**Product:** a radio-controlled toy quadcopter with propeller guards

**Who and why**
A consumer toy brand wants a first drone for teenagers and adults. Beginners hit walls, land hard and run the battery flat, so it must forgive all three. A contract maker will build 100,000 a year.

**Size and flight**
- At most 370 x 370 mm, and 125 mm high as it stands
- At most 135 g ready to fly, without camera
- 0.14 h (just over 8 minutes) of mixed flight per charge
- Carries a 10 g camera, sold separately
- Control at 40 m in the open

**Knocks and safety**
- A flat upright wall, met from any side, touches no propeller
- Survives a wall at 1.5 m/s and a 1 m drop onto wood
- Stands on a 10° slope
- A blocked propeller loses drive within 0.5 s
- Toy safety to EN 71-1 and EN IEC 62115

**Battery**
- Changed by an adult without tools; nobody handles a bare cell
- Charges from a USB supply through a micro-USB receptacle, and only between 0 and 45 °C

**Fits the existing camera**
- Two belly rails 18.8 mm between centres and 19.5 mm long, with a catch that a finger releases
- Four-pole connector, 1.25 mm pitch, 3.7 V, 0.3 A

**Service**
- The owner replaces propellers, guards and landing gear with one small screwdriver at most

**Use**
- Indoors, and outdoors in calm, dry weather

**The maker**
- A plastics moulder with its own assembly hall
- Its moulds open along one line, without side slides
- Assembly is by hand, so one screw size throughout

# The design

## What the air and the floor ask

The mass estimate adds up the drawn volumes and the bought pieces: shells 48, guards and landing gear 19, drives 19, rotors 9, boards and wires 5, battery 21, about 120 g. I size the drive for 120 g, or 130 g with the camera: 32.5 gf per rotor to hover.

A 1 m drop at 145 g, the most allowed with camera, brings 0.145 x 9.81 x 1 = 1.4 J, perhaps onto one corner. A wall at 1.5 m/s brings 0.16 J.

## Large slow propellers or small fast ones

| Choice | Taken | Rejected | Why it loses |
|---|---|---|---|
| Lift | 136 mm propellers, geared 7:1 | 65 mm propellers on the motor shafts | At the limit of 145 g with camera, ideal hover power is 2.4 W a rotor against 1.1 W |
| Motor | 7 x 20 mm coreless | 8.5 mm coreless | About 1.5 g more each, 6 g in all: over half the camera's allowance; yet the camera's load calls for it, as shown below |
| Guard | 84° arc on the outer side, to be lengthened to its neighbours | Full ring | Rotors must stand over 10 mm further apart, and 403 mm more ring x 6.6 mm² x 0.9 mg/mm³ = 2.4 g each, 9.6 g in all |
| Battery | Closed slide-in cartridge | Loose cell behind a door | The owner would handle a bare pouch |

The 136 mm propeller cannot sit on the motor shaft: hover needs about 3.5 mN m, and the motor gives 0.6 for good.

Rotor axes form a 158 mm square, leaving 22 mm between neighbouring tips. Two 0.9 mm shells meet at 76.5 mm above the floor and form body, arms and pods. The battery lies low in the middle under the flight board.

## One drive, four times

Each motor stands pinion down beside its rotor. A 9-tooth pinion turns a 63-tooth wheel of module 0.3.

| At each rotor | Needed (estimate) | Available |
|---|---|---|
| Hover | 3.5 mN m, 4,300 rpm | 0.6 x 7 x 0.85 = 3.6 mN m continuous |
| Hover with camera | 3.8 mN m | 3.6 mN m continuous |
| Full thrust, 42 gf | 5 mN m, about 5,200 rpm | 1.0 x 7 x 0.85 = 6 mN m peak |

One nylon carrier holds motor and shaft, so the gear distance does not depend on how the shells close. Nylon grows about 0.08 mm between the axes in room air. I mould 10.76 mm, so the pair runs from 10.76 to 10.84 mm around its nominal 10.80.

The 1.46 mm journal runs in two 1.5 mm bronze bushes, 13.2 mm between middles. Lift passes from propeller through adapter and shaft to the wheel's hub, which bears on the lower bush flange. The carrier's plate is pinched between the shells at two screws.

## Meeting the wall before the propeller does

The guard's ring lies at 83.5 mm radius, and its ball ends reach 164 mm to each side of the craft's middle. Propeller tips reach 147 mm, so a wall square to a side stops 17 mm short of them. On the diagonal the gap is 16.6 mm. Two spokes pass below the blades to a root in the pod, held by one screw from below.

Two looped skids stand 77 mm apart and snap into the belly. Guards, skids, propellers and the feet, which cover gears and lamps under the pods, are polypropylene, which bends and recovers.

## A battery that bares no cell

The 600 mAh pouch lies in a welded cartridge, with 0.8 mm above it for swelling. A tongue in the floor latches it, and a ribbed button on the tongue sits in a recess 16 mm wide. Clear 0.5 mm film under the pouch covers the label's window and the slots round the tongue. The charger and micro-USB receptacle are at the cartridge's front end, so it charges only outside the craft. The charger reads a thermistor in the cell.

## Seven amps past a toy switch

Four motors at 1.7 A draw 6.8 A. The battery connector carries 8 A, but the slide switch only 0.5 A, so it merely pulls down the gates of the main MOSFETs. Each motor has its own MOSFET and shunt. A blocked rotor draws 3.5 A; more than 2 A for 0.2 s stops all four.

Each arm carries a motor pair and a lamp pair, pressed into three combs below the seam and plugged into the flight board. Battery leads are soldered. The aerial is a 31 mm wire, a quarter wave at 2.4 GHz.

## Pieces at 100,000 a year

This volume pays for a mould for every plastic shape.

| Pieces | Material | Process | What it asks of the shape |
|---|---|---|---|
| Two shells, bay roof | ABS | Injection moulding | Parted at the seam or flat top; the core reaches through the floor to form the camera rails |
| Dome | PC | Injection moulding | Parted in its flange |
| 4 guards, 2 skids | PP | Injection moulding | Cored from one side between ribs |
| 4 feet | PP | Injection moulding | A stepped parting forms the barbs |
| 2 + 2 propellers | PP | Injection moulding | One mould form for each hand |
| Tray, lid | PP | Injection moulding, ultrasonic weld | Skirt moulded 0.2 mm oversize all round |
| 4 carriers, 4 pinions | PA6 | Injection moulding | Carrier bores formed from both ends |
| 4 wheels, 4 adapters | Acetal | Injection moulding | Blind bores that set the end play |
| 4 rotor shafts | Stainless 420 | Headed, knurled, hardened, ground | Neck small enough to pass the bushes |
| Boards | FR4 | Etched, reflowed | Flat, with screw or peg holes |
| Cell liner, cushions | PC film, foam | Die cut | Flat |

Bought: motors, bushes, cell, connectors, switch and 38 tapping screws, all 1.4 x 5.

## Closing it and opening it again

1. Press bushes and motor into each carrier. Pass the shaft up with its wheel on, then press on the adapter.
2. Load the lower shell with lamps, switch board, battery plug and drives.
3. Add the bay roof and flight board; plug in and comb the leads.
4. Close the upper shell with 16 screws from below.
5. Add guards, feet, propellers and skids, then the cartridge.

Propellers and guards each come off with one screw. Feet and skids snap out from outside.

## Checked against the brief

- **Size:** met, 328 x 328 x 110 mm against 370 x 370 x 125 mm.
- **Mass:** met on estimate as drawn, 120 g against 135 g; longer guards and larger motors, below, make that 130 g, without the wider pods and carriers, guard joints and larger cell. Their mass has to be worked out before the changed craft can be called met; to be weighed.
- **Flight time:** 0.6 Ah x 3.7 V / 15 W = 0.148 h against 0.14 h at 120 g, to be tested; missed at the 130 g of the changed craft, with 0.148 x (120/130)^1.5 = 0.13 h, so a larger cell has to be worked out, within what the other changes leave of the last 5 g.
- **Camera load:** missed. Full thrust of 168 gf is 1.3 times 130 g, but only about 1.1 on a half-empty cell. Hover then runs the motors 6 % over their continuous rating, and at the limit of 145 g a half-empty cell would lift only 1.1 x 130/145 = 0.99 times the weight. So the 8.5 mm motor must replace the small one, in wider carriers, pods and motor caps, with pod screws and lamp boards moved clear. At the limit of 145 g it must give 3.8 x 145/130 / (7 x 0.85) = 0.71 mN m for good and a tenth over, lift 1.3 x 145 = 189 gf on a half-empty cell, and draw at most 1.9 A: four of them, with 0.4 A for camera, lamps and logic, fill the connector's 8 A.
- **Camera fit:** met in the sizes given, rails at 18.8 mm and 19.5 mm long, and a four-pole 1.25 mm connector; the rails' section and the connector's place must be asked of the buyer. The catch lifts 1.4 mm at about 1 % strain.
- **Range:** to be tested.
- **Indoors and out:** steady flight in calm, dry air is to be tried in both.
- **Flat wall:** met at a gentle touch, with at least 16 mm to spare when level; how far the guards bend at 1.5 m/s is to be tested. A post or a hand is a miss: either can still reach the blades through the 164 mm between guard ends on each side. Each ring must run on straight until it meets its neighbour, for 4 x 164 mm x 6.6 mm² x 0.9 mg/mm³ = 3.9 g; how they join, hold off a post and still come off singly has to be worked out.
- **Wall impact and drop:** to be tested. The thin ABS arms are the doubtful pieces: their stress in the drop has to be worked out, and their 0.9 mm wall thickened if it is too high.
- **10° slope:** tipping met, slipping to be tested. Pads reach 33.5 mm sideways; with the centre of mass 3 mm off and as high as the hubs, it tips at atan(30.5/110) = 15°.
- **Blocked propeller:** set to 0.2 s; to be tested.
- **Toy standards:** to be tested.
- **Battery change and closed cell:** met by the latch, weld and film. The button suits an adult fingertip, not a thick thumb.
- **Charging:** micro-USB met; the 0 and 45 °C limits are to be tested.
- **Battery run flat:** open. The cell's protection circuit saves the cell, but would drop the craft. The controller must read the voltage and land first, which isn't in the model yet, and the larger cell must hold that reserve.
- **Owner's repairs:** met with the short guards, one screwdriver; open for the joined ones.
- **One screw size, no slides:** met, with 38 screws of 1.4 x 5 and the partings listed above.

Gear mesh is a further weak spot: with a swollen carrier and all play taken up, I estimate contact ratio falls from 1.4 to 1.2. It needs a run in humid air.

The model that follows still has the short guards, the small motors and the 600 mAh cell. I won't release it until guards, motors, cell and controller are changed, and a weighing and a timed flight have borne them out. The cartridge must change too: it has no room for a larger cell.

design.py (build123d, millimetres) builds the pieces and their assembly, and ends with product, the parts list, where each made piece names the folder of its shop programs. Its other words: bodies: what moves as one, the first standing still; joins: how the copies of a body hold; joints: a tree, each at 0 in the pose drawn; after: joints that move first; holds_by: the pair that keeps a setting, or hand, or load; stops: copies that meet at the end of a range; couples: gears, screws, belts and cables; cables: drawn only; order: each copy with the way it comes from, and how far; show: about six seconds of the product at work; set: formed after fitting; comes_out: pulls right out; limbs: a latch, tab or flap that bends as part of its piece; yearly: how many are made in a year; spec: the ratings, loads, sizes and flows of such a product; drives: what moves each axis; tools: tool points with their payload; balances: it walks, flies, swims or balances. Part 1 of 2:

FILE: design.py
"""Toy quadcopter with propeller guards: two moulded shells, four geared coreless drives, a slide-in battery."""
import math
from functools import cache

from build123d import *


# ---- Layout. The nose (dome) points to -y. Arm sizes are in the arm's frame: u outward from the rotor axis, v across, z from the floor.
ROTOR = 79  # rotor axes from the middle, in x and in y
SEAM = 76.5  # where the two shells meet
WALL = 0.9
DRAFT = math.tan(math.radians(0.7))
CORNERS = {"front left": (1, -1), "front right": (-1, -1), "rear right": (-1, 1), "rear left": (1, 1)}
BLADE_ANGLES = (37, -47, 48, -55)

# ---- Arms: u, the seam's two edges, the two corners of the top or belly, its height, the corners' rounding
UPPER_ARM = [
    (-101, -12.3, 12.8, -10.2, 10, 89, 0.6), (-82, -12.3, 11.4, -10.2, 8.5, 89, 0.6), (-69, -7.4, 10.3, -5.1, 7.5, 88.6, 0.6),
    (-55, -7, 9.1, -4.8, 6.5, 88, 0.6), (-40, -6.9, 7.9, -4.6, 5.4, 87.2, 0.6), (-26, -6.9, 6.9, -4.4, 4.4, 86.3, 0.6), (-18, -7.7, 7.7, -4.6, 4.6, 85.7, 0.8),
    (-12, -9.6, 9.6, -6, 6, 85, 1.6), (-8, -11.7, 11.7, -8, 8, 84.2, 2.6), (-4, -13.4, 13.4, -10, 10, 83.6, 3.4),
    (0, -14, 14, -10.7, 10.7, 83.2, 3.6), (3.5, -13.6, 13.6, -10.2, 10.2, 82.7, 3.6), (7, -12.1, 12.1, -8.2, 8.2, 82.2, 3.4)]
LOWER_BELLY = [  # the lower arm has the same seam
    (-9.4, 9.6, 60, 3), (-9.4, 8.4, 60, 3), (-5.2, 7.6, 61.8, 3), (-5.2, 7.1, 67.2, 3), (-5.6, 6.5, 70, 3), (-5.9, 5.9, 70, 3), (-6.7, 6.7, 69.6, 2.6),
    (-8.7, 8.7, 69.5, 2.4), (-10.9, 10.9, 69.5, 2.4), (-12.7, 12.7, 69.5, 2.4), (-13.3, 13.3, 69.5, 2.4), (-12.9, 12.9, 69.5, 2.4), (-11.3, 11.3, 69.5, 2.4)]
LOWER_ARM = [(*seam[:3], *belly) for seam, belly in zip(UPPER_ARM, LOWER_BELLY)]
ARM_ROOT_X = 15.2  # the arms end on the body's flanks

# ---- Pods
VISOR_R, VISOR_ANGLE = 15, 68  # the raised outer rim that takes the guard
STEP_R, STEP_TOP = 8.6, 86
TOWER_R, TOWER_TOP, TOWER_HOLE_R = 4.2, 90.5, 2.5
CAP_U, CAP_R, CAP_TOP = -11.5, 5.4, 95
POD_FLOOR, COLLAR_Z = 69.5 + WALL, 68
WHEEL_WAY_R = 10.3  # the opening in the pod's floor
LOCATOR_ANGLES, LOCATOR_R, LOCATOR_T = (-57, 57), 11.3, 1  # two ribs in each lower pod that enter notches of the carrier
WIRE_COMBS = [(-37.5, 7.5), (-55, 5.6), (-78, 5.6)]  # u, and v of the outer end; they hold the leads under the seam
WIRE_V, WIRE_Z, WIRE_SLOT = 3.9, 73.4, 1.3  # middle, floor and width of their slots, which pinch the motor pair over the lamp pair
ARM_DIMPLES = [(-26.4, 0), (-77, 2.4)]

# ---- Screws: tapping screws 1.4 x 5 throughout
PILOT_R, CLEAR_R, WELL_R = 0.55, 0.8, 1.55
PILOT_DEPTH = 4.8
BOSS_R, WELL_BOSS_R = 1.45, 2.4
BOSS_FACE = SEAM - 1.2  # where upper and lower bosses meet
SCREW_SEAT = BOSS_FACE - 1.2
POD_SCREWS = [(-10.7, 7.2), (-10.7, -7.2)]
GUARD_SCREW = (13, 0)
GUARD_SEAT, GUARD_BOSS_R = SEAM - 1.5, 2.1
ARM_SCREWS = [(-46, 0), (-80.5, -4.6)]

# ---- Central body
BODY_HALF, WAIST_HALF = 19.4, 23.5
NOSE_Y, NOSE_R = -36, 11.6
NOSE_TOP, NOSE_SLOPE = 86.4, 15.5  # height of the nose's top at the dome's axis, and its rise in degrees
SHOULDER_Y, SHOULDER_DROP = -40, 4
DECK_TOP = 86
DOME_R, DOME_Z, DOME_WELL_R = 6.8, 82.6, 7.2
DOME_SCREW, DOME_FLANGE = (-5, -26.8), 1.1
DOME_POSTS = [(-3.5, -42.3), (7.2, NOSE_Y)]  # they take a push on the dome
CANOPY_PLAN = [(0, -19), (6.5, -14), (8.2, -3), (10, 7), (13.1, 14), (13.2, 25), (10.7, 37), (6, 45.8), (0, 48.5)]
CANOPY_CREST, CANOPY_TOP = 20, 97
CANOPY_LEVELS = [(0, 1.02), (0.25, 1), (0.48, 0.955), (0.68, 0.86), (0.85, 0.67), (0.95, 0.4), (0.985, 0.21), (1, 0.06)]  # share of its height, share of its plan
TAIL = [(BODY_HALF, 35.5), (15.5, 39.8), (9, 42)]
BOX_HALF, BOX_Z, BOX_FRONT, BOX_REAR = 17.5, 56, -32.5, 33.5
BLOCK_X, BLOCK_Y, BLOCK_Z = (14.3, 22.3), (-16, 12.5), 54  # the switch block under the left flank
RAIL_X, RAIL_Y = 9.4, (-16, 3.5)  # camera rails
CATCH_Y, CATCH_HEIGHT = (3.2, 6.8), 1.4  # the camera's catch
TONGUE_HALF, TONGUE_ROOT, TONGUE_TIP = 3.3, -8, 12.2  # the slots run on ahead of the catch, so that an ABS tongue carries it at 1 % of strain

# ---- Battery bay and cartridge
BAY_HALF, BAY_Z, BAY_TOP = 14.05, 62.9, 75.5
PACK_HALF, PACK_FRONT, PACK_REAR = 13.8, -27, 35.5
PACK_Z, PACK_RIM, PACK_WALL = BAY_Z + 0.05, 74.45, 0.85
FINGER_Y, FINGER_R = 31, 8  # the recess for the thumb
LATCH_HALF, LATCH_ROOT, LATCH_TIP, LATCH_LIFT = 4.8, 33.7, 19.4, 6.4
LATCH_BARB, LATCH_PLAY, LATCH_ROOM = 0.85, 0.3, 1.35
BUTTON_HALF, BUTTON_Y, BUTTON_Z = 4.3, (24.2, 29.2), 57.6  # the ribbed button on the latch stands where a fingertip of 16 mm reaches
LATCH_HINGE = (BUTTON_Y[1] + LATCH_ROOT) / 2  # the latch bends between its button and its root
RUNNER_X, STOP_TOP = 11.4, 67
LINER_Z, LINER_T = PACK_Z + PACK_WALL + LATCH_ROOM, 0.5
CELL_SIZE, CELL_Y, CELL_Z = (25, 43, 8), 12.5, LINER_Z + LINER_T  # an 802540 pouch and 3 mm for its protection board; 0.8 is left above it for swelling
CUSHION_SIZE, CUSHION_PITCH, SHEET_CORNER_R = (21, 4, 1), 36, 1
SKIRT_T, SKIRT_DEPTH, WELD_SHEAR = 0.6, 0.9, 0.2  # the lid's skirt as welded, and its interference before
POWER_X, POWER_Y, POWER_PITCH, USB_X = 4, -29.2, 2.54, -6.5
POWER_EARS = 5.4
ROOF_X, ROOF_Y, ROOF_BARS, ROOF_EAR = 7.3, (-25, 35.4), (-7, 7, 30), 0.9  # the bay's roof: its two rails, cross bars, and ears under the board
ROOF_T, GUIDE_Z, SCREEN_Z = 1.1, 73.6, 64.5  # its wall, and the lower edges of its side guides and of the screen beside the switch's leads
HOLD_DOWNS = [((side * ROOF_X, y), r) for y, r in ((-22.4, 0.9), (ROOF_BARS[-1], 1.2)) for side in (-1, 1)]  # place and radius

# ---- Boards
BOARD_T = 0.8
PIN_HOLE, WIRE_HOLE, SWITCH_HOLE, POWER_HOLE, PEG_HOLE = 0.5, 0.6, 0.9, 1.0, 1.2
FLIGHT_SIZE, FLIGHT_Z, FLIGHT_T = (36, 41), 77.5, BOARD_T
FLIGHT_HOLES = [(sx * 15.6, sy * 18) for sx, sy in CORNERS.values()]
WIRE_PITCH, PLUG_END, SOCKET_TAIL = 1.25, 5.4, 2.3  # Molex PicoBlade: pitch, from its pins to the back of the plug, length of the solder tails
MOTOR_SOCKETS = [(sx * 13.3, sy * 11, 90 * sx) for sx, sy in CORNERS.values()]  # middle of the pins, and turn; unturned, the mouth looks to -y
LIGHT_SOCKETS = [(sx * 9.8, sy * 15.8, 90 + 90 * sy) for sx, sy in CORNERS.values()] + [(-3, -15.8, 0)]
SWITCH_SOCKET = (13.3, 0, 90)
BATTERY_PADS = [(POWER_X - 0.8 + side * 1.6, -17.8) for side in (-1, 1)]
AERIAL_PAD = (0, 18.6)
LIGHT_BOARD = (-9, 5, 6.6)  # from, to and width; its screw is at the origin
LAMP_X, LIGHT_PEG_X, LIGHT_PADS = 3.3, -7, [(-6.4, -2), (-6.4, 2)]
LIGHT_U, LIGHT_Z = -20.8, 73.6
NOSE_LIGHT, NOSE_LIGHT_Z = (-LAMP_X, NOSE_Y + 1), 76
CHARGE_SIZE, CHARGE_Y, CHARGE_Z = (24.6, 12.8), -19.4, 69.6
CHARGE_PEGS = [(-10.2, 4.2), (10.2, 4.2)]
THERMISTOR_PAD = (-3.2, 0.2)
CHARGE_LAMP, LAMP_HOLE = (-0.3, -4), 1.6  # the charger's lamp, and the hole over it in the lid
POWER_PINS, POWER_TAIL = [(POWER_X + side * POWER_PITCH / 2, 0.6) for side in (-1, 1)], 3.6  # the socket's tails pass through the charge board, and take the cell's leads under it
POWER_Z = CHARGE_Z + BOARD_T + 1.5
STRIP_SIZE, STRIP_X, STRIP_Y, STRIP_Z = (5.8, 26), 18.3, -1.75, 59.5
STRIP_HOLES = [(0, -11), (0, 11)]
SWITCH_Y, CAMERA_Y = -4.9, 5  # on the strip
STRIP_PADS = [((k - 1.5) * WIRE_PITCH, 0.5) for k in range(4)]
SWITCH_TRAVEL, SWITCH_PITCH, SWITCH_HEIGHT, SWITCH_LEG = 2, 2.5, 3.5, (0.3, 0.6)  # SS12D00G3
POSTS = [*((at, FLIGHT_Z - ROOF_EAR, ROOF_EAR + FLIGHT_T) for at in FLIGHT_HOLES), (NOSE_LIGHT, NOSE_LIGHT_Z, BOARD_T),  # place, top, and the thickness that is screwed to it
         *(((STRIP_X + x, STRIP_Y + y), STRIP_Z, BOARD_T) for x, y in STRIP_HOLES), *(((POWER_X + side * POWER_EARS, POWER_Y), POWER_Z - 2, 1) for side in (-1, 1))]

# ---- Drive
MODULE, PINION_TEETH, WHEEL_TEETH, SHIFT, BACKLASH = 0.3, 9, 63, 0.45, 0.08
CARRIER_SWELL = 0.08  # nylon grows so much between the two axes in room air; half of it is allowed for
MOTOR_U = CARRIER_SWELL / 2 - MODULE * (PINION_TEETH + WHEEL_TEETH) / 2
MOTOR_R, MOTOR_LENGTH, MOTOR_Z, MOTOR_SHAFT_R = 3.5, 20, 72.3, 0.5
PINION_Z, PINION_WIDTH, PINION_FLOOR = 67.7, 3.8, 1.1
WHEEL_Z, WHEEL_WIDTH, WHEEL_FLOOR = 69.2, 1.8, 0.7
SHAFT_R, SHAFT_Z, SHAFT_LENGTH = 0.75, WHEEL_Z + WHEEL_FLOOR, 25
JOURNAL_R, NECK_R, SEAT_LENGTH, NECK_LENGTH = 0.73, 0.65, 2.9, 3.2  # the knurled neck passes through the bushes without touching
PRESS, MOTOR_PRESS, PINION_PRESS, KNURL_PRESS = 0.025, 0.045, 0.02, 0.03  # on the radius; the crests of a knurl sink into the acetal hubs
BUSH_R, BUSH_LENGTH, BUSH_BORE_R, BUSH_FLANGE_R, BUSH_FLANGE = 2, 2, 0.75, 2.4, 0.4
TUBE_Z, TUBE_TOP = 73.6, 88.4
END_PLAY = 0.5  # the shaft bottoms in wheel and adapter; the stack scatters by 0.36, and the carrier swells by 0.1
ADAPTER_Z = TUBE_TOP + BUSH_FLANGE + END_PLAY / 2
ADAPTER_R, ADAPTER_FLAT, ADAPTER_FLAT_Z, ADAPTER_TOP = 1.7, 1.35, 96, 101

# ---- Propeller: radius, trailing edge's y, heights of leading and trailing edge, camber
PROP_R, HUB_R, HUB_Z, HUB_TOP = 67.5, 3.1, 92.8, 110
HUB_WEB, HUB_GAP = 1.2, 0.2  # under the screw's head, and above the adapter's collar
LEADING_Y, BLADE_T = 3.2, 0.7
BLADE = [(1.5, -12.5, 109.4, 100.8, 1.6), (14, -12.5, 109.4, 100.8, 1.6), (30, -10.8, 109.4, 103.6, 1.3), (50, -8.6, 109.4, 106.2, 0.95), (72, -6.2, 109.3, 108.1, 0.55)]

# ---- Guard
GUARD_R, GUARD_ROOT_T, GUARD_ROOT_ANGLE, BALL_R = 83.5, 2.8, 42, 1.7
GUARD_RING = [(0, 92.6, 2.2, 3.6), (14, 92.9, 2.2, 3.5), (25.5, 94.6, 2.2, 3), (32, 97.6, 2, 2.4), (37, 101.3, 1.7, 2), (41.8, 106.3, 1.4, 1.7)]  # angle, height, width, depth
SPOKE_RISE = [(0, SEAM + GUARD_ROOT_T / 2), (14, SEAM + GUARD_ROOT_T / 2), (20, 78.1), (32, 78.6), (45, 80.3), (60, 84.6), (72, 89.4), (GUARD_R, 94.6)]  # radius, height
SPOKE_ROOT, SPOKE_WIDTHS = (11.6, 7), (4.8, 3.4)
SPOKE_DEPTHS = [(0, 2.6), (0.1, 3.2), (0.5, 2.7), (1, 2.1)]  # share of its length, depth

# ---- Foot: u, height of the sole
FOOT_R, FOOT_WALL, FOOT_DRAFT, FOOT_RIM = 11, 0.7, 0.04, 69.3
HEEL_U, HEEL_HALF, SOLE_HALF = -23.4, 4.5, 3.7
HOOK_ANGLE, HOOK_Z, HOOK_R = 80, POD_FLOOR + 0.15, FOOT_R + 0.45  # a barb bends 0.37, and has 0.64 to the wheel's teeth
TOE_PIP_U = 8
FOOT_RIB_ANGLE = 32
SOLE = [(-25, 63.2), (-18, 61.6), (-12, 59), (-6, 54.6), (0, 48.3), (4.5, 42), (7.5, 38.6), (12, 37.6)]
FOOT_VENTS = (-5.6, -2.5, 0.6, 3.7)

# ---- Skid, in the plane of its loop: x, y, width, depth
SKID_Y, SKID_TILT, SOCKET_Z = 38.6, 9, 61
SKID_BAR, SKID_RAIL_Y, SKID_CORNER_X, SKID_CORNER_R = (5.6, 4.2), 5.9, 32, 7
SKID_LEG = [(39, 12.9, *SKID_BAR), (38.3, 22, 5.6, 4.4), (36.4, 33, 6, 5), (33.6, 44, 7.6, 6), (30.6, 54, 10, 7.6), (27.4, 64, 12.6, 9)]
PAD_X = 30
SOCKET_X, SOCKET_Y, SOCKET_R = 27.9, 32, 6.4
PEG_SIZE, PEG_GRIP = (7, 5), 7.4
SHOULDER_RELIEF, RELIEF_ANGLE = 0.6, SKID_TILT - 1  # inboard of a peg the shoulder is cut back for the arm's belly, which hangs below the socket there
KEY_HALF, KEY_OUT, KEY_HEIGHT = 0.6, 1.5, 5.5  # the key on a peg's outer face
SOCKET_NOTCH_ANGLE = 66
PEG_Y = SKID_Y - SOCKET_Z * math.tan(math.radians(SKID_TILT))


# ---------------------------------------------------------------- construction helpers
def along(rows, x):
    """The row at x, on smooth curves that pass through the rows and never overshoot them."""
    rates = [[(q - p) / (b[0] - a[0]) for p, q in zip(a, b)] for a, b in zip(rows, rows[1:])]
    slopes = [rates[0], *([2 * p * q / (p + q) if p * q > 0 else 0 for p, q in zip(a, b)] for a, b in zip(rates, rates[1:])), rates[-1]]
    k = max(i for i in range(len(rows) - 1) if i == 0 or rows[i][0] <= x)
    h = rows[k + 1][0] - rows[k][0]
    t = (x - rows[k][0]) / h
    return [(1 + 2 * t) * (1 - t) ** 2 * a + t * (1 - t) ** 2 * h * p + t * t * (3 - 2 * t) * b + t * t * (t - 1) * h * q
            for a, b, p, q in zip(rows[k], rows[k + 1], slopes[k], slopes[k + 1])]


def steps(first, last, count):
    return [first + (last - first) * k / count for k in range(count + 1)]


def polar(r, degrees):
    return r * math.cos(math.radians(degrees)), r * math.sin(math.radians(degrees))


def both_sides(half):
    """A whole outline from its +x half, given front to rear."""
    return [*half, *((-x, *rest) for x, *rest in half[::-1] if x)]


def oblong(x0, x1, y0, y1, r=0):
    return [(x0, y0, r), (x1, y0, r), (x1, y1, r), (x0, y1, r)]


def inset_points(corners, inset):
    points, moved = [Vector(*c[:2]) for c in corners], []
    for a, b, c in zip(points[-1:] + points, points, points[1:] + points[:1]):
        n, m = ((q - p).normalized().rotate(Axis.Z, 90) for p, q in ((a, b), (b, c)))
        moved.append(b + (n + m) * (inset / (1 + n.dot(m))))
    return moved


def outline(corners, inset=0, plane=Plane.XY):
    """An anticlockwise polygon of corners (x, y) or (x, y, radius), moved inward by inset."""
    points, joints = inset_points(corners, inset), []
    for corner, a, b, c in zip(corners, points[-1:] + points, points, points[1:] + points[:1]):
        back, on = (a - b).normalized(), (c - b).normalized()
        if len(corner) > 2 and corner[2]:
            r = max(corner[2] - math.copysign(1, on.cross(back).Z) * inset, 0.2)
            half = math.acos(back.dot(on)) / 2
            joints.append([b + back * (r / math.tan(half)), b + (back + on).normalized() * (r / math.sin(half) - r), b + on * (r / math.tan(half))])
        else:
            joints.append([b])
    joints, edges = [[plane.from_local_coords(p) for p in joint] for joint in joints], []
    for joint, following in zip(joints, joints[1:] + joints[:1]):
        edges += [Edge.make_three_point_arc(*joint)] if len(joint) > 1 else []
        edges.append(Edge.make_line(joint[-1], following[0]))
    return Wire(edges)


def hull(*levels, plane=Plane.XY):
    """Straight flanks between outlines, each given as (corners, height, inset)."""
    return Solid.make_loft([outline(corners, inset, plane.offset(z)) for corners, z, inset in levels], ruled=True)


def pad(corners, z0, z1, inset=0, draft=DRAFT, plane=Plane.XY):
    """An extrusion from z0 that narrows toward z1."""
    return hull((corners, z0, inset), (corners, z1, inset + draft * abs(z1 - z0)), plane=plane)


def turned(profile, at=(0, 0)):
    """A profile of corners (r, z) or (r, z, radius), revolved about an upright axis."""
    return Pos(*at) * Solid.revolve(Face(outline(profile, 0, Plane.XZ)), 360, Axis.Z)


def pin(at, r, tip, root, lead=0):
    """A drafted post or core pin of radius r at its tip, with a chamfer there."""
    way = math.copysign(1, root - tip)
    end = [(r - lead, tip), (r, tip + way * lead)] if lead else [(r, tip)]
    return turned([(0, tip), *end, (r + DRAFT * abs(root - tip), root), (0, root)], at)


def pilot(at, mouth, way, depth=PILOT_DEPTH):
    """The pilot hole for a tapping screw, with its lead-in; way is +1 if it runs upward."""
    return turned([(0, mouth - way * 0.5), (PILOT_R + 0.2, mouth - way * 0.5), (PILOT_R + 0.2, mouth), (PILOT_R, mouth + way * 0.2),
                   (PILOT_R, mouth + way * depth), (0, mouth + way * depth)], at)


def strip(line, thickness):
    """The corners of a band along a polyline."""
    points = [Vector(*p) for p in line]
    ways = [(b - a).normalized() for a, b in zip(points, points[1:])]
    across = [(a + b).rotate(Axis.Z, 90) * (thickness / 2 / (1 + a.dot(b))) for a, b in zip(ways[:1] + ways, ways + ways[-1:])]
    return [(p.X, p.Y) for p in [*(p - n for p, n in zip(points, across)), *(p + n for p, n in zip(points[::-1], across[::-1]))]]


def rib(line, root, tip, thickness=0.9):
    """A drafted rib along a polyline; thickness is that of its tip."""
    corners = strip(line, thickness)
    return hull((corners, root, -DRAFT * abs(tip - root)), (corners, tip, 0))


def below(solid, plane):
    return solid.split(plane, keep=Keep.BOTTOM)


def arm_place(sx=1, sy=1):
    return Location((sx * ROTOR, sy * ROTOR, 0), (0, 0, math.degrees(math.atan2(sy, sx))))


def in_arm(u, v, sx=1, sy=1):
    """Where a point of the rear left arm's frame lies, mirrored to another corner."""
    x, y = polar(math.hypot(u, v), 45 + math.degrees(math.atan2(v, u)))
    return sx * (ROTOR + x), sy * (ROTOR + y)


def four(*solids):
    """Solids of the rear left corner, and their mirror images in the other three."""
    rear = [*solids, *(s.mirror(Plane.YZ) for s in solids)]
    return [*rear, *(s.mirror(Plane.XZ) for s in rear)]


def on_arms(*solids):
    return four(*(arm_place() * s for s in solids))


def pair(*solids):
    return [*solids, *(s.mirror(Plane.YZ) for s in solids)]


def arm_loft(rows, wall):
    """Half an arm with its pod, from the seam up or down. With a wall: the room in it, which reaches past the seam."""
    sections = []
    for u in steps(rows[0][0], rows[-1][0] - wall / 2, 36):
        _, v0, v1, c0, c1, z, r = along(rows, u)
        rate = [(b - a) for a, b in zip(along(rows, u - 0.5), along(rows, u + 0.5))]
        way = math.copysign(1, z - SEAM)
        base, top, r = SEAM - way * 2 * wall, z - way * wall * math.hypot(1, rate[5]), max(r - 0.55 * wall, 0.3)
        sides = []
        for sign, v, c, turn in ((-1, v0, c0, max(rate[1], rate[3], key=abs)), (1, v1, c1, max(rate[2], rate[4], key=abs))):
            lean = (c - v) / (z - SEAM)
            v -= sign * wall * math.hypot(1, lean, turn)
            foot, corner = (Vector(u, v + lean * (h - SEAM), h) for h in (base, top))
            sides.append((foot, corner + (foot - corner).normalized() * r, corner, corner - Vector(0, sign * r, 0)))
        a, b = sides
        sections.append(Wire([Edge.make_line(*a[:2]), Edge.make_bezier(*a[1:]), Edge.make_line(a[3], b[3]),
                              Edge.make_bezier(*b[:0:-1]), Edge.make_line(b[1], b[0]), Edge.make_line(b[0], a[0])]))
    return Solid.make_loft(sections)


def visor(profile, wall, way):
    """The raised rim round the outer end of a pod."""
    wedge = [(0, 0), polar(30, -VISOR_ANGLE), (30, 0), polar(30, VISOR_ANGLE)]
    return turned(profile) & pad(wedge, SEAM - 3 * way, SEAM + 10 * way, wall - 0.1, 0.03)


def arm_root(solid, wall):
    return below(arm_place() * solid, Plane((ARM_ROOT_X + wall, 0, 89), z_dir=(-1, 0, 0.02)))


def keyhole(grow, z):
    """The plan of a foot: a circle round the wheel, and a heel under pinion and lamp."""
    r, half, end = FOOT_R + grow, HEEL_HALF + grow, HEEL_U + HEEL_HALF
    neck = -math.sqrt(r * r - half * half)
    return Wire([Edge.make_three_point_arc((neck, -half, z), (r, 0, z), (neck, half, z)), Edge.make_line((neck, half, z), (end, half, z)),
                 Edge.make_three_point_arc((end, half, z), (end - half, 0, z), (end, -half, z)), Edge.make_line((end, -half, z), (neck, -half, z))])


def sector(r0, r1, angle, z0, z1):
    """A piece of a ring, angle to each side of +x."""
    return Solid.revolve(Face(outline(oblong(r0, r1, z0, z1), 0, Plane.XZ)), 2 * angle, Axis.Z).rotate(Axis.Z, -angle)


# ---------------------------------------------------------------- upper shell
def nose_plane(drop):
    return Plane((0, NOSE_Y, NOSE_TOP - drop), z_dir=Vector(0, 0, 1).rotate(Axis.X, NOSE_SLOPE))


def canopy(wall):
    plan, base = inset_points(both_sides(CANOPY_PLAN), wall * 1.08), SEAM - 2 * wall
    return Solid.make_loft([Wire([Edge.make_spline(
        [(p.X * share, CANOPY_CREST + (p.Y - CANOPY_CREST) * share, base if not rise else SEAM + rise * (CANOPY_TOP - wall - SEAM)) for p in plan], periodic=True)])
        for rise, share in CANOPY_LEVELS])


@cache
def upper_body(wall=0):
    """The skin of the upper shell, or with a wall the room under it."""
    base = SEAM - 2 * wall
    with BuildPart() as arm:
        add(arm_loft(UPPER_ARM, wall))
        add(visor([(0, base), (VISOR_R - wall + 0.1 * wall, base), (VISOR_R - 0.15 - wall, 79.8 - 0.5 * wall, 0.5), (12.2 - 0.4 * wall, 82.5 - wall, 6), (8 - 0.3 * wall, 84.1 - wall), (0, 84.1 - wall)], wall, 1))
        add(turned([(0, 81), (STEP_R + 0.3 - wall, 81), (STEP_R - wall, STEP_TOP - wall, 0.8 - wall / 2), (TOWER_R + 0.2 - wall, STEP_TOP - wall),
                    (TOWER_R - wall, TOWER_TOP - wall, 0.7 - wall / 2), (0, TOWER_TOP - wall)]))
        add(turned([(0, 82), (CAP_R + 0.6 - wall, 82), (CAP_R - wall, CAP_TOP - wall, 1.2 - 0.8 * wall), (0, CAP_TOP - wall)], (CAP_U, 0)))  # motor cap
        add(pad(oblong(CAP_U, -1.5, -3.6, 3.6), 82.5, TOWER_TOP - 0.4 - wall, wall, 0.04))  # bridge from cap to tower
    with BuildPart() as body:
        add(hull((both_sides([(BODY_HALF, -26), *TAIL]), base, wall), (both_sides([(16.5, -24), (16.8, 32), (15.5, 35), (11, 31)]), DECK_TOP - wall, wall * 1.2)))  # deck
        add(hull((oblong(-WAIST_HALF, WAIST_HALF, -11, 11), base, wall * 0.3), (oblong(-19.4, 19.4, -9, 9), DECK_TOP + 0.6 - wall, wall * 0.75)) - pad(oblong(-12, 12, -13, 13), 90, DECK_TOP - 0.5 - wall))  # waist
        shoulders = both_sides([(BODY_HALF, SHOULDER_Y, 5.5), (BODY_HALF, -22)])
        add(below(pad(shoulders, base, 90, wall * 0.86, 0.07), nose_plane(SHOULDER_DROP + wall * 1.04)))
        nose = both_sides([(NOSE_R, NOSE_Y - NOSE_R, NOSE_R - 0.3), (NOSE_R, -33.5), (16, -28), (16, -19)])
        add(below(pad(nose, base, 93, wall * 0.92, 0.04), nose_plane(wall * 1.04)))
        add(canopy(wall))
        shield = [(0, -25), (9.3, -20.8), (9, -15), (0, 13), (-9, -15), (-9.3, -20.8)]
        add(below(pad(shield, 84, CANOPY_TOP - wall - 0.03, wall, 0.04), Plane((0, -24.5, 91.6 - wall * 1.03), z_dir=(0, -0.165, 1))))
        add(pair(pad([(8.6, -23), (17.6, -23), (17.2, 7.6), (14.8, 8.4), (12, 4.6)], 83, 89.3 - wall, wall, 0.05)))  # side decks
        fin_foot, fin_top = [(8.6, -35.2), (10.2, -35.2), (17.4, -22), (17.4, -1.5), (12.2, -1.5)], [(9.9, -28.6), (11.9, -28.8), (16.3, -21), (16.2, -5.5), (12.9, -5.5)]
        core_foot, core_top = [(11.2, -26), (12.6, -26), (15.7, -20.5), (15.6, -5.6), (13.4, -5.6)], [(11.6, -25), (12.5, -25), (15.3, -20.6), (15.2, -6.6), (13.8, -6.6)]
        add(pair(hull((core_foot, 83.5, 0), (core_top, 91.5, 0)) if wall else hull((fin_foot, 85.6, 0), (fin_top, 92.5, 0))))  # fins
        add(four(arm_root(arm.part, wall)))
        if wall:
            add(four(below(arm_root(arm.part, -wall), Plane.XY.offset(DECK_TOP - wall - 0.1))))  # opens the arms into the deck
    return body.part


@cache
def upper_bosses():
    """What stands in the upper shell: screw bosses, the dome's well, and the posts that keep the motors and the bay's roof down."""
    end = BOSS_FACE + 0.1  # the shoulders reach the carrier's plate first, and clamp it
    bosses = [*(turned([(0, end), (BOSS_R - 0.3, end), (BOSS_R, end + 0.3), (BOSS_R + 0.02, SEAM), (2, SEAM), (2.1, 85), (0, 85)], at) for at in POD_SCREWS),
              *(pin(at, BOSS_R, BOSS_FACE, 89, 0.3) for at in ARM_SCREWS), pin((MOTOR_U + 1.4, 0), 0.8, MOTOR_Z + MOTOR_LENGTH + 0.2, CAP_TOP)]
    return [*on_arms(*bosses), pin((0, NOSE_Y), DOME_WELL_R + WALL, DOME_Z, 90), pin(DOME_SCREW, BOSS_R, DOME_Z, 90),
            *(pin(at, r, FLIGHT_Z + 0.05, 98, 0.2) for at, r in HOLD_DOWNS)]


@cache
def upper_hollow():
    """All that the core forms in the upper shell."""
    with BuildPart() as hollow:
        add(upper_body(WALL))
        add(on_arms(sector(11, VISOR_R + 1, GUARD_ROOT_ANGLE + 0.5, SEAM - 1.8, SEAM + GUARD_ROOT_T + 0.15)))  # slots for the guards
        add(upper_bosses(), mode=Mode.SUBTRACT)
        add([*on_arms(*(pilot(at, BOSS_FACE, 1, 4.5) for at in POD_SCREWS + ARM_SCREWS)), pilot(DOME_SCREW, DOME_Z, 1, 4.6)])
    return hollow.part


@cache
def upper_windows():
    """What the cavity opens from above: shaft holes, cooling slots in the motor caps, the dome's well."""
    slots = [Pos(CAP_U, 0) * Rot(0, 0, angle) * pad(oblong(3.7, 6.6, -0.8, 0.8, 0.5), CAP_TOP + 1, CAP_TOP - 3.6) for angle in (45, 135, 225, 315)]
    return [*on_arms(pin((0, 0), TOWER_HOLE_R, TOWER_TOP - 1.3, TOWER_TOP + 1), *slots), pin((0, NOSE_Y), DOME_WELL_R, DOME_Z - 0.3, 92)]


@cache
def upper_outside():
    """The skin with the ends of the bosses that reach below the seam."""
    with BuildPart() as outside:
        add(upper_body())
        add(on_arms(*(pin(at, BOSS_R + 0.08, BOSS_FACE - 0.1, SEAM + 0.5) for at in POD_SCREWS + ARM_SCREWS)))
        add([*on_arms(pin((-22, 0), 0.6, 86.4, 85.6, 0.3)), *pair(pin(in_arm(-93, -7, 1, -1), 0.7, 89.4, 88.6, 0.3))])  # pips
    return outside.part


def make_upper_shell():
    with BuildPart() as shell:
        add(upper_outside())
        add(upper_hollow(), mode=Mode.SUBTRACT)
        add(upper_windows(), mode=Mode.SUBTRACT)
    return shell.part


# ---------------------------------------------------------------- lower shell
@cache
def lower_body(wall=0):
    """The skin of the lower shell, or with a wall the room in it."""
    base = SEAM + 2 * wall
    with BuildPart() as arm:
        add(arm_loft(LOWER_ARM, wall))
        add(visor([(0, 70.2 + wall), (VISOR_R - 0.5 - wall, 70.2 + wall, 3 - wall / 2), (VISOR_R - wall + 0.15 * wall, base), (0, base)], wall, -1))
        if not wall:
            add(Solid.make_loft([keyhole(1.3, 72), keyhole(1.1, COLLAR_Z)], ruled=True))  # collar for the foot
    with BuildPart() as body:
        rim = both_sides([(BODY_HALF, SHOULDER_Y, 5.5), (BODY_HALF, PACK_REAR, 1.5)])
        floor = both_sides([(BOX_HALF, BOX_FRONT, 5), (BOX_HALF, BOX_REAR, 1.5)])
        add(hull((rim, base, wall * 0.8), (floor, BOX_Z + 1.5 + 0.4 * wall, wall * 1.05), (floor, BOX_Z + wall, 1.2 + 0.45 * wall)))  # battery box
        add(hull((oblong(-WAIST_HALF, WAIST_HALF, -13, 13), base, wall * 0.75), (oblong(-21.3, 21.3, -12, 12), 60.3 + wall, wall * 0.9)))  # waist
        add(turned([(0, 73 + wall), (NOSE_R - 0.7 - wall, 73 + wall, 1.2 - wall / 2), (NOSE_R - wall + 0.4 * wall, base), (0, base)], (0, NOSE_Y)))  # chin
        add(pad(oblong(*BLOCK_X, *BLOCK_Y, 1.2), 72, BLOCK_Z + wall, wall - 0.2))  # switch block
        add(four(arm_root(arm.part, wall)))
        add(four(turned([(0, SOCKET_Z + wall), (SOCKET_R - wall, SOCKET_Z + wall, 0.6), (SOCKET_R + 0.4 - wall, 75), (0, 75)], (SOCKET_X, SOCKET_Y))))  # sockets for the skids
    return body.part


def thumb_recess(grow):
    """The plan of the notch under the cartridge's latch and tab."""
    side = FINGER_R + grow
    return both_sides([(side, FINGER_Y - side, side - 0.2), (side, BOX_REAR + 3)])


def recess_grooves(grow):
    """The plan of the two upright grooves in the sides of that notch."""
    return oblong(-FINGER_R - 1.1 - grow, FINGER_R + 1.1 + grow, FINGER_Y - 1.9 - grow, FINGER_Y - 0.4 + grow)


@cache
def lower_outside():
    """The skin with tail plate, camera rails and catch, and the ends of the posts that reach above the seam."""
    with BuildPart() as outside:
        add(lower_body())
        add(pad(both_sides([(BODY_HALF - 0.1, 32), (BODY_HALF - 0.1, 35.4), (15.4, 39.7), (10, 42.4), (5.6, 46.4, 6), (0, 49.6, 7)]), SEAM, BAY_TOP, 0, 0.1))  # tail plate
        add(pair(pad(oblong(RAIL_X - 1.4, RAIL_X + 1.4, *RAIL_Y), BOX_Z + 0.5, BLOCK_Z)))
        add(hull((oblong(-2.2, 2.2, *CATCH_Y), BOX_Z + 0.3, 0), (oblong(-2.1, 2.1, CATCH_Y[1] - 1, CATCH_Y[1] - 0.1), BOX_Z - CATCH_HEIGHT, 0)))  # catch for the camera
        add(rib([(0.4 - TONGUE_HALF, TONGUE_TIP - 0.7), (TONGUE_HALF - 0.4, TONGUE_TIP - 0.7)], BOX_Z + 0.3, BOX_Z - CATCH_HEIGHT))  # a finger on this lip lifts the catch
        add([pin(at, 2.2, FLIGHT_Z + 0.1, SEAM - 0.5) for at in FLIGHT_HOLES])
        add(on_arms(*(pad(oblong(LOCATOR_R - 0.4, VISOR_R - 1.6, -1, 1), SEAM - 0.5, SEAM + 1.4).rotate(Axis.Z, angle) for angle in LOCATOR_ANGLES)))
        add(dome_posts())
        add(pin((NOSE_LIGHT[0] + LIGHT_PEG_X, NOSE_LIGHT[1]), 1.6, NOSE_LIGHT_Z + 1.2, SEAM - 0.5))
        add(on_arms(*(pad(oblong(u - 1, u + 1, v - 1.6, v + 1.6), SEAM - 0.5, SEAM + 1.4) for u, v in locating_ribs())))
    return outside.part


def dome_posts(root=SEAM - 0.5):
    top = DOME_Z - DOME_FLANGE - 0.1
    return [pin(at, 1, top, root, 0.2) for at in DOME_POSTS]


def locating_ribs():
    """Where ribs of the lower arm reach up inside the upper one: u, and v a little inside the wall."""
    return [(u, along(UPPER_ARM, u)[side] - way * 2.6) for u in (-58, -34) for side, way in ((1, -1), (2, 1))]


def carrier_locator():
    """A rib from the pod's wall, along +x; its tapered tip stands above the seam and leads the carrier's notch."""
    blade = lambda end: oblong(LOCATOR_R, end, -LOCATOR_T / 2, LOCATOR_T / 2)
    return hull((blade(VISOR_R), 69, -0.08), (blade(VISOR_R), BOSS_FACE - 0.1, -0.01)) + hull((blade(VISOR_R - 2), BOSS_FACE - 0.3, 0), (blade(VISOR_R - 2), SEAM + 0.2, 0.02), (blade(VISOR_R - 2), SEAM + 1.2, 0.25))


def wire_comb(u, end):
    """A rib across the lower arm, with a slot into which the four leads are pressed."""
    slot = oblong(u - 2, u + 2, WIRE_V - WIRE_SLOT / 2, WIRE_V + WIRE_SLOT / 2)
    return rib([(u, WIRE_V - 1.6), (u, end)], 58, SEAM - 0.3) - hull((slot, WIRE_Z, 0), (slot, SEAM - 0.8, -0.03), (slot, SEAM, -0.5))


@cache
def lower_hollow():
    """All that the core forms in the lower shell."""
    nested = lambda at: turned([(0, 58), (WELL_BOSS_R + 0.25, 58), (WELL_BOSS_R, SEAM - 0.1), (BOSS_R + 0.2, SEAM - 0.1), (BOSS_R + 0.1, BOSS_FACE), (0, BOSS_FACE)], at)
    peg = lambda at, z: turned([(0, 58), (1.3, 58), (1.1, z), (0.55, z), (0.55, z + 0.8), (0.35, z + 1), (0, z + 1)], at)
    seats = [(at, z) for at, z, _ in POSTS]
    socket = oblong(SOCKET_X - PEG_SIZE[0] / 2, SOCKET_X + PEG_SIZE[0] / 2, PEG_Y, PEG_Y + PEG_SIZE[1])
    with BuildPart() as hollow:
        add(lower_body(WALL))
        add(pad(oblong(-BAY_HALF - 0.2, BAY_HALF + 0.2, 29, PACK_REAR + 0.5), SEAM + 1.8, BAY_Z))  # mouth of the bay
        add(pair(pad(oblong(RAIL_X - 2.1, RAIL_X + 0.4, RAIL_Y[0] - 0.1, RAIL_Y[1] - 1), BOX_Z + 1.5, BLOCK_Z + 0.95)))  # undercut of the camera rails
        add(on_arms(*(pin(at, WELL_BOSS_R - 0.1, BOSS_FACE, 69) for at in POD_SCREWS), *(nested(at) for at in ARM_SCREWS),
                    pin(GUARD_SCREW, GUARD_BOSS_R + 0.7, BOSS_FACE, 69), pin(GUARD_SCREW, GUARD_BOSS_R, SEAM, 70), pin((LIGHT_U, 0), 1.5, LIGHT_Z, 69), peg((LIGHT_U + LIGHT_PEG_X, 0), LIGHT_Z)), mode=Mode.SUBTRACT)
        add(on_arms(*(hull((oblong(u - 0.5, u + 0.5, *sorted((v + math.copysign(0.3, v), v + math.copysign(1.15, v)))), SEAM + 1.2, 0.02),
                           (oblong(u - 0.5, u + 0.5, *sorted((v + math.copysign(0.2, v), v + math.copysign(1.45, v)))), SEAM, 0),
                           (oblong(u - 0.5, u + 0.5, *sorted((v + math.copysign(0.1, v), v + math.copysign(1.9, v)))), SEAM - 0.01, -0.01),
                           (oblong(u - 0.5, u + 0.5, *sorted((v, v + math.copysign(2, v)))), 62, -0.15)) for u, v in locating_ribs())), mode=Mode.SUBTRACT)
        add(on_arms(*(carrier_locator().rotate(Axis.Z, angle) for angle in LOCATOR_ANGLES), *(wire_comb(*comb) for comb in WIRE_COMBS)), mode=Mode.SUBTRACT)
        add(four(pad(socket, SOCKET_Z, SOCKET_Z + PEG_GRIP, -1.15)), mode=Mode.SUBTRACT)
        add([*(pin(at, 1.5, z, BLOCK_Z) for at, z in seats), peg((NOSE_LIGHT[0] + LIGHT_PEG_X, NOSE_LIGHT[1]), NOSE_LIGHT_Z)], mode=Mode.SUBTRACT)
        add(dome_posts(BOX_Z), mode=Mode.SUBTRACT)
        add(pair(rib([(RUNNER_X, PACK_FRONT - 1), (RUNNER_X, BOX_REAR - 0.2)], BOX_Z, BAY_Z - 0.01),
                 rib([(RUNNER_X, SHOULDER_Y), (RUNNER_X, PACK_FRONT + DRAFT * (PACK_RIM - STOP_TOP))], BOX_Z, STOP_TOP, 1)), mode=Mode.SUBTRACT)  # runners and end stops for the cartridge
        add([pad(thumb_recess(WALL + 0.1), BOX_Z + 0.3, BAY_Z - 0.02), pad(recess_grooves(0.7), BOX_Z + 0.3, BAY_Z - 0.04)], mode=Mode.SUBTRACT)
        add([*(pilot(at, z, -1) for at, z in seats), *on_arms(pilot((LIGHT_U, 0), LIGHT_Z, -1, 4.5))])
    return hollow.part


@cache
def lower_windows():
    """What the cavity opens from below: screw wells, seats for feet and skids, thumb recess, switch and camera openings."""
    well = lambda at, z, top: turned([(0, 57), (WELL_R + DRAFT * (z - 57), 57), (WELL_R, z), (CLEAR_R, z), (CLEAR_R - 0.02, top + 0.2), (0, top + 0.2)], at)
    with BuildPart() as seat:
        add(Solid.make_loft([keyhole(0.3, COLLAR_Z - 0.3), keyhole(0.1, COLLAR_Z + 0.3), keyhole(0.08, FOOT_RIM)], ruled=True))
        add(pin((0, 0), WHEEL_WAY_R, WHEEL_Z + WHEEL_WIDTH + END_PLAY, COLLAR_Z))
        add(pad(oblong(LIGHT_U + 2.1, -8, -2.9, 2.9, 1), COLLAR_Z, POD_FLOOR + 0.6))
        add([sector(9, FOOT_R + 0.08, 11, COLLAR_Z + 0.4, POD_FLOOR + 0.3).rotate(Axis.Z, angle) for angle in (-HOOK_ANGLE, HOOK_ANGLE)])  # ways for the barbs
    socket = oblong(SOCKET_X - PEG_SIZE[0] / 2, SOCKET_X + PEG_SIZE[0] / 2, PEG_Y, PEG_Y + PEG_SIZE[1])
    keyway = oblong(SOCKET_X - KEY_HALF, SOCKET_X + KEY_HALF, PEG_Y + 1, PEG_Y + PEG_SIZE[1] + KEY_OUT)
    seats = [hull((plan, SOCKET_Z - 0.5, -0.7), (plan, SOCKET_Z + 0.4, -0.16 - play), (plan, SOCKET_Z + depth + 0.3, -0.08 - play)) for plan, depth, play in ((socket, PEG_GRIP, 0), (keyway, KEY_HEIGHT, 0.1))]
    notch = Location((SOCKET_X, SOCKET_Y), SOCKET_NOTCH_ANGLE) * pad(oblong(SOCKET_R - 0.6, SOCKET_R + 1, -1.2, 1.2), SOCKET_Z - 0.5, SOCKET_Z + 1.1)
    dimples = [pin((u, v), 0.6, belly + 0.3, belly - 1) for u, v in ARM_DIMPLES for belly in [along(LOWER_ARM, u)[5]]]
    slot_x, slot_y = TONGUE_HALF + 0.5, TONGUE_TIP + 0.5
    return [*on_arms(seat.part.solid(), *dimples, well(GUARD_SCREW, GUARD_SEAT, SEAM) + pad(oblong(GUARD_SCREW[0], VISOR_R + 1, -1.2, 1.2), COLLAR_Z, GUARD_SEAT - 0.2),
                     *(well(at, SCREW_SEAT, BOSS_FACE) for at in POD_SCREWS + ARM_SCREWS)),
            *four(seats[0] + seats[1], notch),
            pad(thumb_recess(0.1), BOX_Z - 1, BAY_Z + 0.3) + pad(recess_grooves(0), BOX_Z - 0.9, BAY_Z + 0.2),
            rib([(-slot_x, TONGUE_ROOT), (-slot_x, slot_y), (slot_x, slot_y), (slot_x, TONGUE_ROOT)], BOX_Z - 2, BOX_Z + 1.3, 1),  # frees the catch's tongue
            pad(oblong(BLOCK_X[0] + 1, BLOCK_X[1] - 1, BLOCK_Y[1] - 2, BLOCK_Y[1] - 1, 0.4), BLOCK_Z - 0.5, BLOCK_Z + 0.3, draft=0.1),  # groove across the switch block
            *(pad(oblong(STRIP_X - 2.1, STRIP_X + 2.1, STRIP_Y + y - half, STRIP_Y + y + half), BLOCK_Z - 0.5, BLOCK_Z + 1.3) for y, half in ((SWITCH_Y, 4.1), (CAMERA_Y, 3.9)))]


def make_lower_shell():
    with BuildPart() as shell:
        add(lower_outside())
        add(lower_hollow(), mode=Mode.SUBTRACT)
        add(lower_windows(), mode=Mode.SUBTRACT)
    return shell.part


def make_bay_roof():
    """Lies under the flight board, with a cup on each of its posts. Two rails keep the cartridge 0.5 below the solder tails, and two guides keep it straight."""
    post_y, guide_x = FLIGHT_HOLES[3][1], BAY_HALF + 0.1 + ROOF_T / 2
    ramp = Plane((0, ROOF_Y[1] - 2.5, BAY_TOP), z_dir=(0, 0.3, -1))
    seat = FLIGHT_Z - ROOF_EAR
    cup = [(CLEAR_R, FLIGHT_Z), (CLEAR_R, seat), (1.58, seat), (1.6, seat - 0.4), (1.85, seat - 0.7), (2.55, seat - 0.7), (2.58, FLIGHT_Z)]
    with BuildPart() as roof:
        add(pair(below(rib([(ROOF_X, y) for y in ROOF_Y], FLIGHT_Z, BAY_TOP, ROOF_T), ramp)))
        add(pair(rib([(guide_x, 1.7 - post_y), (guide_x, post_y - 1.7)], FLIGHT_Z, GUIDE_Z, ROOF_T),
                 rib([(guide_x, post_y + 1.7), (guide_x, ROOF_BARS[-1] + 1.5), (guide_x + 0.6, ROOF_Y[1] - 2)], FLIGHT_Z, GUIDE_Z, ROOF_T)))
        add([rib([(-guide_x, y), (guide_x, y)], FLIGHT_Z, FLIGHT_Z - 1.2, 1.2) for y in ROOF_BARS])
        add([turned(cup, at) for at in FLIGHT_HOLES])
        add(rib([(guide_x + 0.1, -4), (guide_x + 0.1, 4)], FLIGHT_Z, SCREEN_Z, ROOF_T))
    return roof.part


# ---------------------------------------------------------------- dome and feet
def make_dome():
    """A faceted light dome; its flange lies under the well, with an ear for one screw."""
    facets = 20
    ring = lambda rise: ([polar(DOME_R * math.cos(math.radians(rise)), 360 * k / facets) for k in range(facets)], DOME_R * math.sin(math.radians(rise)), 0)
    ear = (DOME_SCREW[0], DOME_SCREW[1] - NOSE_Y)
    with BuildPart() as dome:
        with BuildSketch():
            Circle(DOME_WELL_R + 1)
            with Locations(ear):
                Circle(2.3)
            SlotCenterPoint((ear[0] * 0.8, ear[1] * 0.8), ear, 4.2)
        extrude(amount=-DOME_FLANGE)
        add(hull(*(ring(rise) for rise in (0, 20, 40, 58, 76))))
        add(turned([(0, -1.2), (DOME_R - 1.15, -1.2), (DOME_R - 1.25, DOME_R - 1.35, DOME_R - 1.5), (0, DOME_R - 1.35)]), mode=Mode.SUBTRACT)
        with Locations(ear):
            Hole(CLEAR_R)
    return dome.part


def keel(wall):
    """The hollow sole of a foot with its two sloping cheeks."""
    sections = []
    for u in steps(SOLE[0][0], SOLE[-1][0], 16):
        z = along(SOLE, u)[1] + wall * 1.05 * math.hypot(1, along(SOLE, u + 0.5)[1] - along(SOLE, u - 0.5)[1])
        half = SOLE_HALF - 0.4 * wall
        sections.append(Wire.make_polygon([(u, -half, z), (u, half, z), (u, half + 9, z + 12), (u, half + 9, 90), (u, -half - 9, 90), (u, -half - 9, z + 12)]))
    return Solid.make_loft(sections)


@cache
def foot_body(wall=0):
    top = FOOT_RIM + 4 * wall
    return Solid.make_loft([keyhole(-wall * 1.02 + FOOT_DRAFT * (z - FOOT_RIM), z) for z in (top, 35)], ruled=True) & keel(wall)


@cache
def foot_outside():
    ribs = steps(-21, 5.4, 17)
    tread = [point for u in ribs for point in ((u - 0.4, along(SOLE, u - 0.4)[1] + 0.4), (u - 0.37, along(SOLE, u)[1] - 0.3), (u + 0.37, along(SOLE, u + 0.37)[1] - 0.3), (u + 0.4, along(SOLE, u + 0.4)[1] + 0.4))]
    tread += [(u, along(SOLE, u)[1] + 0.9) for u in steps(ribs[-1] + 0.5, ribs[0] - 0.5, 18)]
    hook = [(FOOT_R - 1.3, FOOT_RIM - 0.5), (FOOT_R - 0.1, FOOT_RIM - 0.5), (FOOT_R + 0.01, FOOT_RIM - 0.2), (FOOT_R + 0.03, HOOK_Z), (HOOK_R, HOOK_Z), (HOOK_R, HOOK_Z + 0.25),
            (FOOT_R - 0.15, HOOK_Z + 1.5), (FOOT_R - 1.3, HOOK_Z + 1.5)]  # a squeeze on the foot frees both barbs
    with BuildPart() as outside:
        add(foot_body())
        add(pad(tread, -SOLE_HALF + 0.6, SOLE_HALF - 0.6, draft=0, plane=Plane.XZ))
        add(pin((TOE_PIP_U, 0), 0.7, along(SOLE, TOE_PIP_U)[1] - 0.5, along(SOLE, TOE_PIP_U)[1] + 0.6, 0.2))
        add([Solid.revolve(Face(outline(hook, 0, Plane.XZ)), 18, Axis.Z).rotate(Axis.Z, angle - 9) for angle in (-HOOK_ANGLE, HOOK_ANGLE)])
    return outside.part


@cache
def foot_hollow():
    with BuildPart() as hollow:
        add(foot_body(FOOT_WALL))
        add([rib([polar(FOOT_R - 2, angle), polar(FOOT_R, angle)], 36, FOOT_RIM - 1, 0.7) for angle in (-FOOT_RIB_ANGLE, FOOT_RIB_ANGLE)], mode=Mode.SUBTRACT)
    return hollow.part


def foot_vents():
    return [pad(oblong(u - 0.65, u + 0.65, *sorted((side * 4.9, side * 7.3)), 0.5), 40, along(SOLE, u)[1] + 9, -0.1) for u in FOOT_VENTS for side in (-1, 1)]


def make_foot():
    with BuildPart() as foot:
        add(foot_outside())
        add(foot_hollow(), mode=Mode.SUBTRACT)
        add(foot_vents(), mode=Mode.SUBTRACT)
    return foot.part


# ---------------------------------------------------------------- guard
def barrel(middle, across, width, depth):
    """A rounded bar section, widest at half its height."""
    shape = [(0, 1), (0.62, 0.9), (0.92, 0.55), (1, 0), (0.92, -0.55), (0.62, -0.9), (0, -1)]
    points = [*shape, *((-a, b) for a, b in shape[-2:0:-1])]
    return Wire([Edge.make_spline([middle + across * (a * width / 2) + Vector(0, 0, b * depth / 2) for a, b in points], periodic=True, parameters=list(range(13)))])

def spoke_point(t):
    """The middle of a spoke and its width, from root (0) to ring (1)."""
    p = Vector(*SPOKE_ROOT) + (Vector(*polar(GUARD_R, GUARD_RING[2][0])) - Vector(*SPOKE_ROOT)) * t
    return Vector(p.X, p.Y, along(SPOKE_RISE, p.length)[1]), SPOKE_WIDTHS[0] + (SPOKE_WIDTHS[1] - SPOKE_WIDTHS[0]) * t


def spoke_across():
    return (spoke_point(1)[0] - spoke_point(0)[0]).cross(Vector(0, 0, 1)).normalized()


@cache
def guard_solid():
    spoke = Solid.make_loft([barrel(p, spoke_across(), width, along(SPOKE_DEPTHS, t)[1]) for t in steps(0, 1, 12) for p, width in [spoke_point(t)]])
    end = GUARD_RING[-1][0]
    ring = Solid.make_loft([barrel(Vector(*polar(GUARD_R, a), z), Vector(*polar(1, a)), width, depth)
                            for a in steps(-end, end, 24) for _, z, width, depth in [along(GUARD_RING, abs(a))]])
    with BuildPart() as guard:
        add(sector(10.4, VISOR_R + 0.5, GUARD_ROOT_ANGLE, SEAM, SEAM + GUARD_ROOT_T))
        add([spoke, spoke.mirror(Plane.XZ), ring])
        with Locations(*[(*polar(GUARD_R, side * end), GUARD_RING[-1][1]) for side in (-1, 1)]):
            Sphere(BALL_R)
    return guard.part


@cache
def guard_pockets():
    """The channels under the spokes, between their zigzag ribs, and the pilot hole in the root."""
    across = spoke_across()
    channel = Solid.make_loft([Wire.make_polygon([p + across * (side * half) + Vector(0, 0, z) for side, half, z in ((-1, 0.95, -2.2), (1, 0.95, -2.2), (1, 0.8, 0.25), (-1, 0.8, 0.25))])
                               for p, _ in map(spoke_point, steps(0.1, 0.95, 10))])
    zigzag = [(q.X, q.Y) for k, t in enumerate(steps(0.11, 0.94, 12)) for q in [spoke_point(t)[0] + across * ((-1) ** k * 1.2)]]
    pockets = [p for p in (channel - pad(strip(zigzag, 0.8), 74, 96, draft=0)).solids() if p.volume > 3]
    return [*pockets, *(p.mirror(Plane.XZ) for p in pockets), pilot(GUARD_SCREW, SEAM, 1, GUARD_ROOT_T + 0.3)]


def make_guard():
    with BuildPart() as guard:
        add(guard_solid())
        add(guard_pockets(), mode=Mode.SUBTRACT)
    return guard.part


# ---------------------------------------------------------------- skid
def skid_place(sy):
    """Stands the loop on the floor, in front (-1) or behind (+1)."""
    return Rot(0, 0, 90 + 90 * sy) * Location((0, -SKID_Y, 0), (90 - SKID_TILT, 0, 0))


def peg_plane():
    """The back of a peg, which stands upright while the loop leans."""
    return Plane(skid_place(-1).inverse() * Location((SOCKET_X, -PEG_Y, SOCKET_Z), (90, 0, 0)))


def arch(x, y, width, depth, wall, across=(1, 0)):
    """The D section of the skid, flat on z = 0; with a wall, the groove in it."""
    half, top, low = width / 2 - wall, depth - wall, -wall / 2
    point = lambda a, z: Vector(x + across[0] * a, y + across[1] * a, z)
    return Wire([Edge.make_bezier(point(-half, low), point(-half * 0.97, top * 0.85), point(-half * 0.45, top * 1.075), point(half * 0.45, top * 1.075), point(half * 0.97, top * 0.85), point(half, low)),
                 Edge.make_line(point(half, low), point(-half, low))])


def skid_loop(wall):
    """Rail, corners and legs, cut off at the sockets."""
    corner = Vector(SKID_CORNER_X, SKID_RAIL_Y + SKID_CORNER_R)
    rail = Face(arch(SKID_CORNER_X, SKID_RAIL_Y, SKID_BAR[0], SKID_BAR[1] - wall, wall, (0, -1)))  # the crown of the rail is twice as thick
    rows = [(y, x, width, depth) for x, y, width, depth in SKID_LEG]
    leg = Solid.make_loft([arch(x, y, width, depth, wall) for y, x, width, depth in (along(rows, y) for y in steps(rows[0][0], rows[-1][0], 10))])
    leg = below(leg, Plane(skid_place(-1).inverse() * Pos(0, 0, SOCKET_Z - 1.6 * wall)))
    with BuildPart() as loop:
        add(Solid.extrude(rail, (-2 * SKID_CORNER_X, 0, 0)))
        add(pair(Solid.revolve(rail, 90, Axis(corner, (0, 0, 1))), leg))
    return loop.part


@cache
def skid_outside():
    """The loop with its two floor pads and two forked pegs, which snap into the lower shell. Turned round, their keys stop it 5 short."""
    half, depth = PEG_SIZE[0] / 2, PEG_SIZE[1]
    fork = both_sides([(half, -0.6), (half, PEG_GRIP - 0.05), (half + 0.55, PEG_GRIP + 0.5), (half + 0.55, PEG_GRIP + 0.8), (half - 0.4, PEG_GRIP + 2.6),
                       (half - 1.3, PEG_GRIP + 2.6), (half - 1.5, 1.5, 0.8)])  # the barbs ramp out at a pull of about 40 N, so a skid is changed from outside
    key = both_sides([(KEY_HALF, -0.5), (KEY_HALF, KEY_HEIGHT - 0.5), (KEY_HALF - 0.25, KEY_HEIGHT)])
    relief = hull(*((oblong(-SOCKET_R - 1, 0.1 - half, out * math.tan(math.radians(RELIEF_ANGLE)) - SHOULDER_RELIEF, 1), out, 0) for out in (-1, depth)), plane=peg_plane())
    with BuildPart() as outside:
        add(skid_loop(0))
        add(pair(relief), mode=Mode.SUBTRACT)
        add(pair(pad(oblong(PAD_X - 4, PAD_X + 4, 0, 4.4, 0.5), 0, 3.4, draft=0.03), pad(fork, 0, depth, plane=peg_plane()), pad(key, 0, depth + KEY_OUT, plane=peg_plane())))
        split(bisect_by=Plane.XY)
    return outside.part


@cache
def skid_grooves():
    """The inner face is cored out between a spine and cross ribs."""
    bend = [(SKID_CORNER_X + x, SKID_RAIL_Y + SKID_CORNER_R + y) for x, y in (polar(SKID_CORNER_R, a) for a in (-90, -60, -30))]
    spine = both_sides([*bend, *(row[:2] for row in SKID_LEG)][::-1])
    crossings = [[(x, 2), (x, 10)] for x in (13.5, 26.5)] + [[(34, 10.9), (39.5, 5.4)]] + [[(24, y), (43, y)] for y in (22, 36, 48)]
    with BuildPart() as grooves:
        add(skid_loop(0.9))
        add([rib(spine, 9, -1, 0.75), rib([(0, 2), (0, 10)], 9, -1, 0.75), *pair(*(rib(line, 9, -1, 0.75) for line in crossings))], mode=Mode.SUBTRACT)
    return [*grooves.solids(), *pair(pad(oblong(PAD_X - 3, PAD_X + 3, 1, 3), -0.5, 2.2, draft=0.03))]


def skid_dimples():
    return pair(pin((PAD_X - 0.5, 2.2), 0.6, 3.1, 5))


def make_skid():
    with BuildPart() as skid:
        add(skid_outside())
        add(skid_grooves() + skid_dimples(), mode=Mode.SUBTRACT)
    return skid.part


# ---------------------------------------------------------------- propellers
def camber_line(row, lift, reach=0.15):
    """The blade's section at one radius, a little past both edges, lifted off its middle surface."""
    x, trailing, high, low, camber = row
    chord = Vector(0, trailing - LEADING_Y, low - high)
    points = [Vector(x, LEADING_Y, high) + chord * t + Vector(0, 0, 4 * camber * t * (1 - t)) for t in (-reach, 0.5, 1 + reach)]
    return Edge.make_three_point_arc(*(p + Vector(0, -chord.Z, chord.Y).normalized() * -lift for p in points))
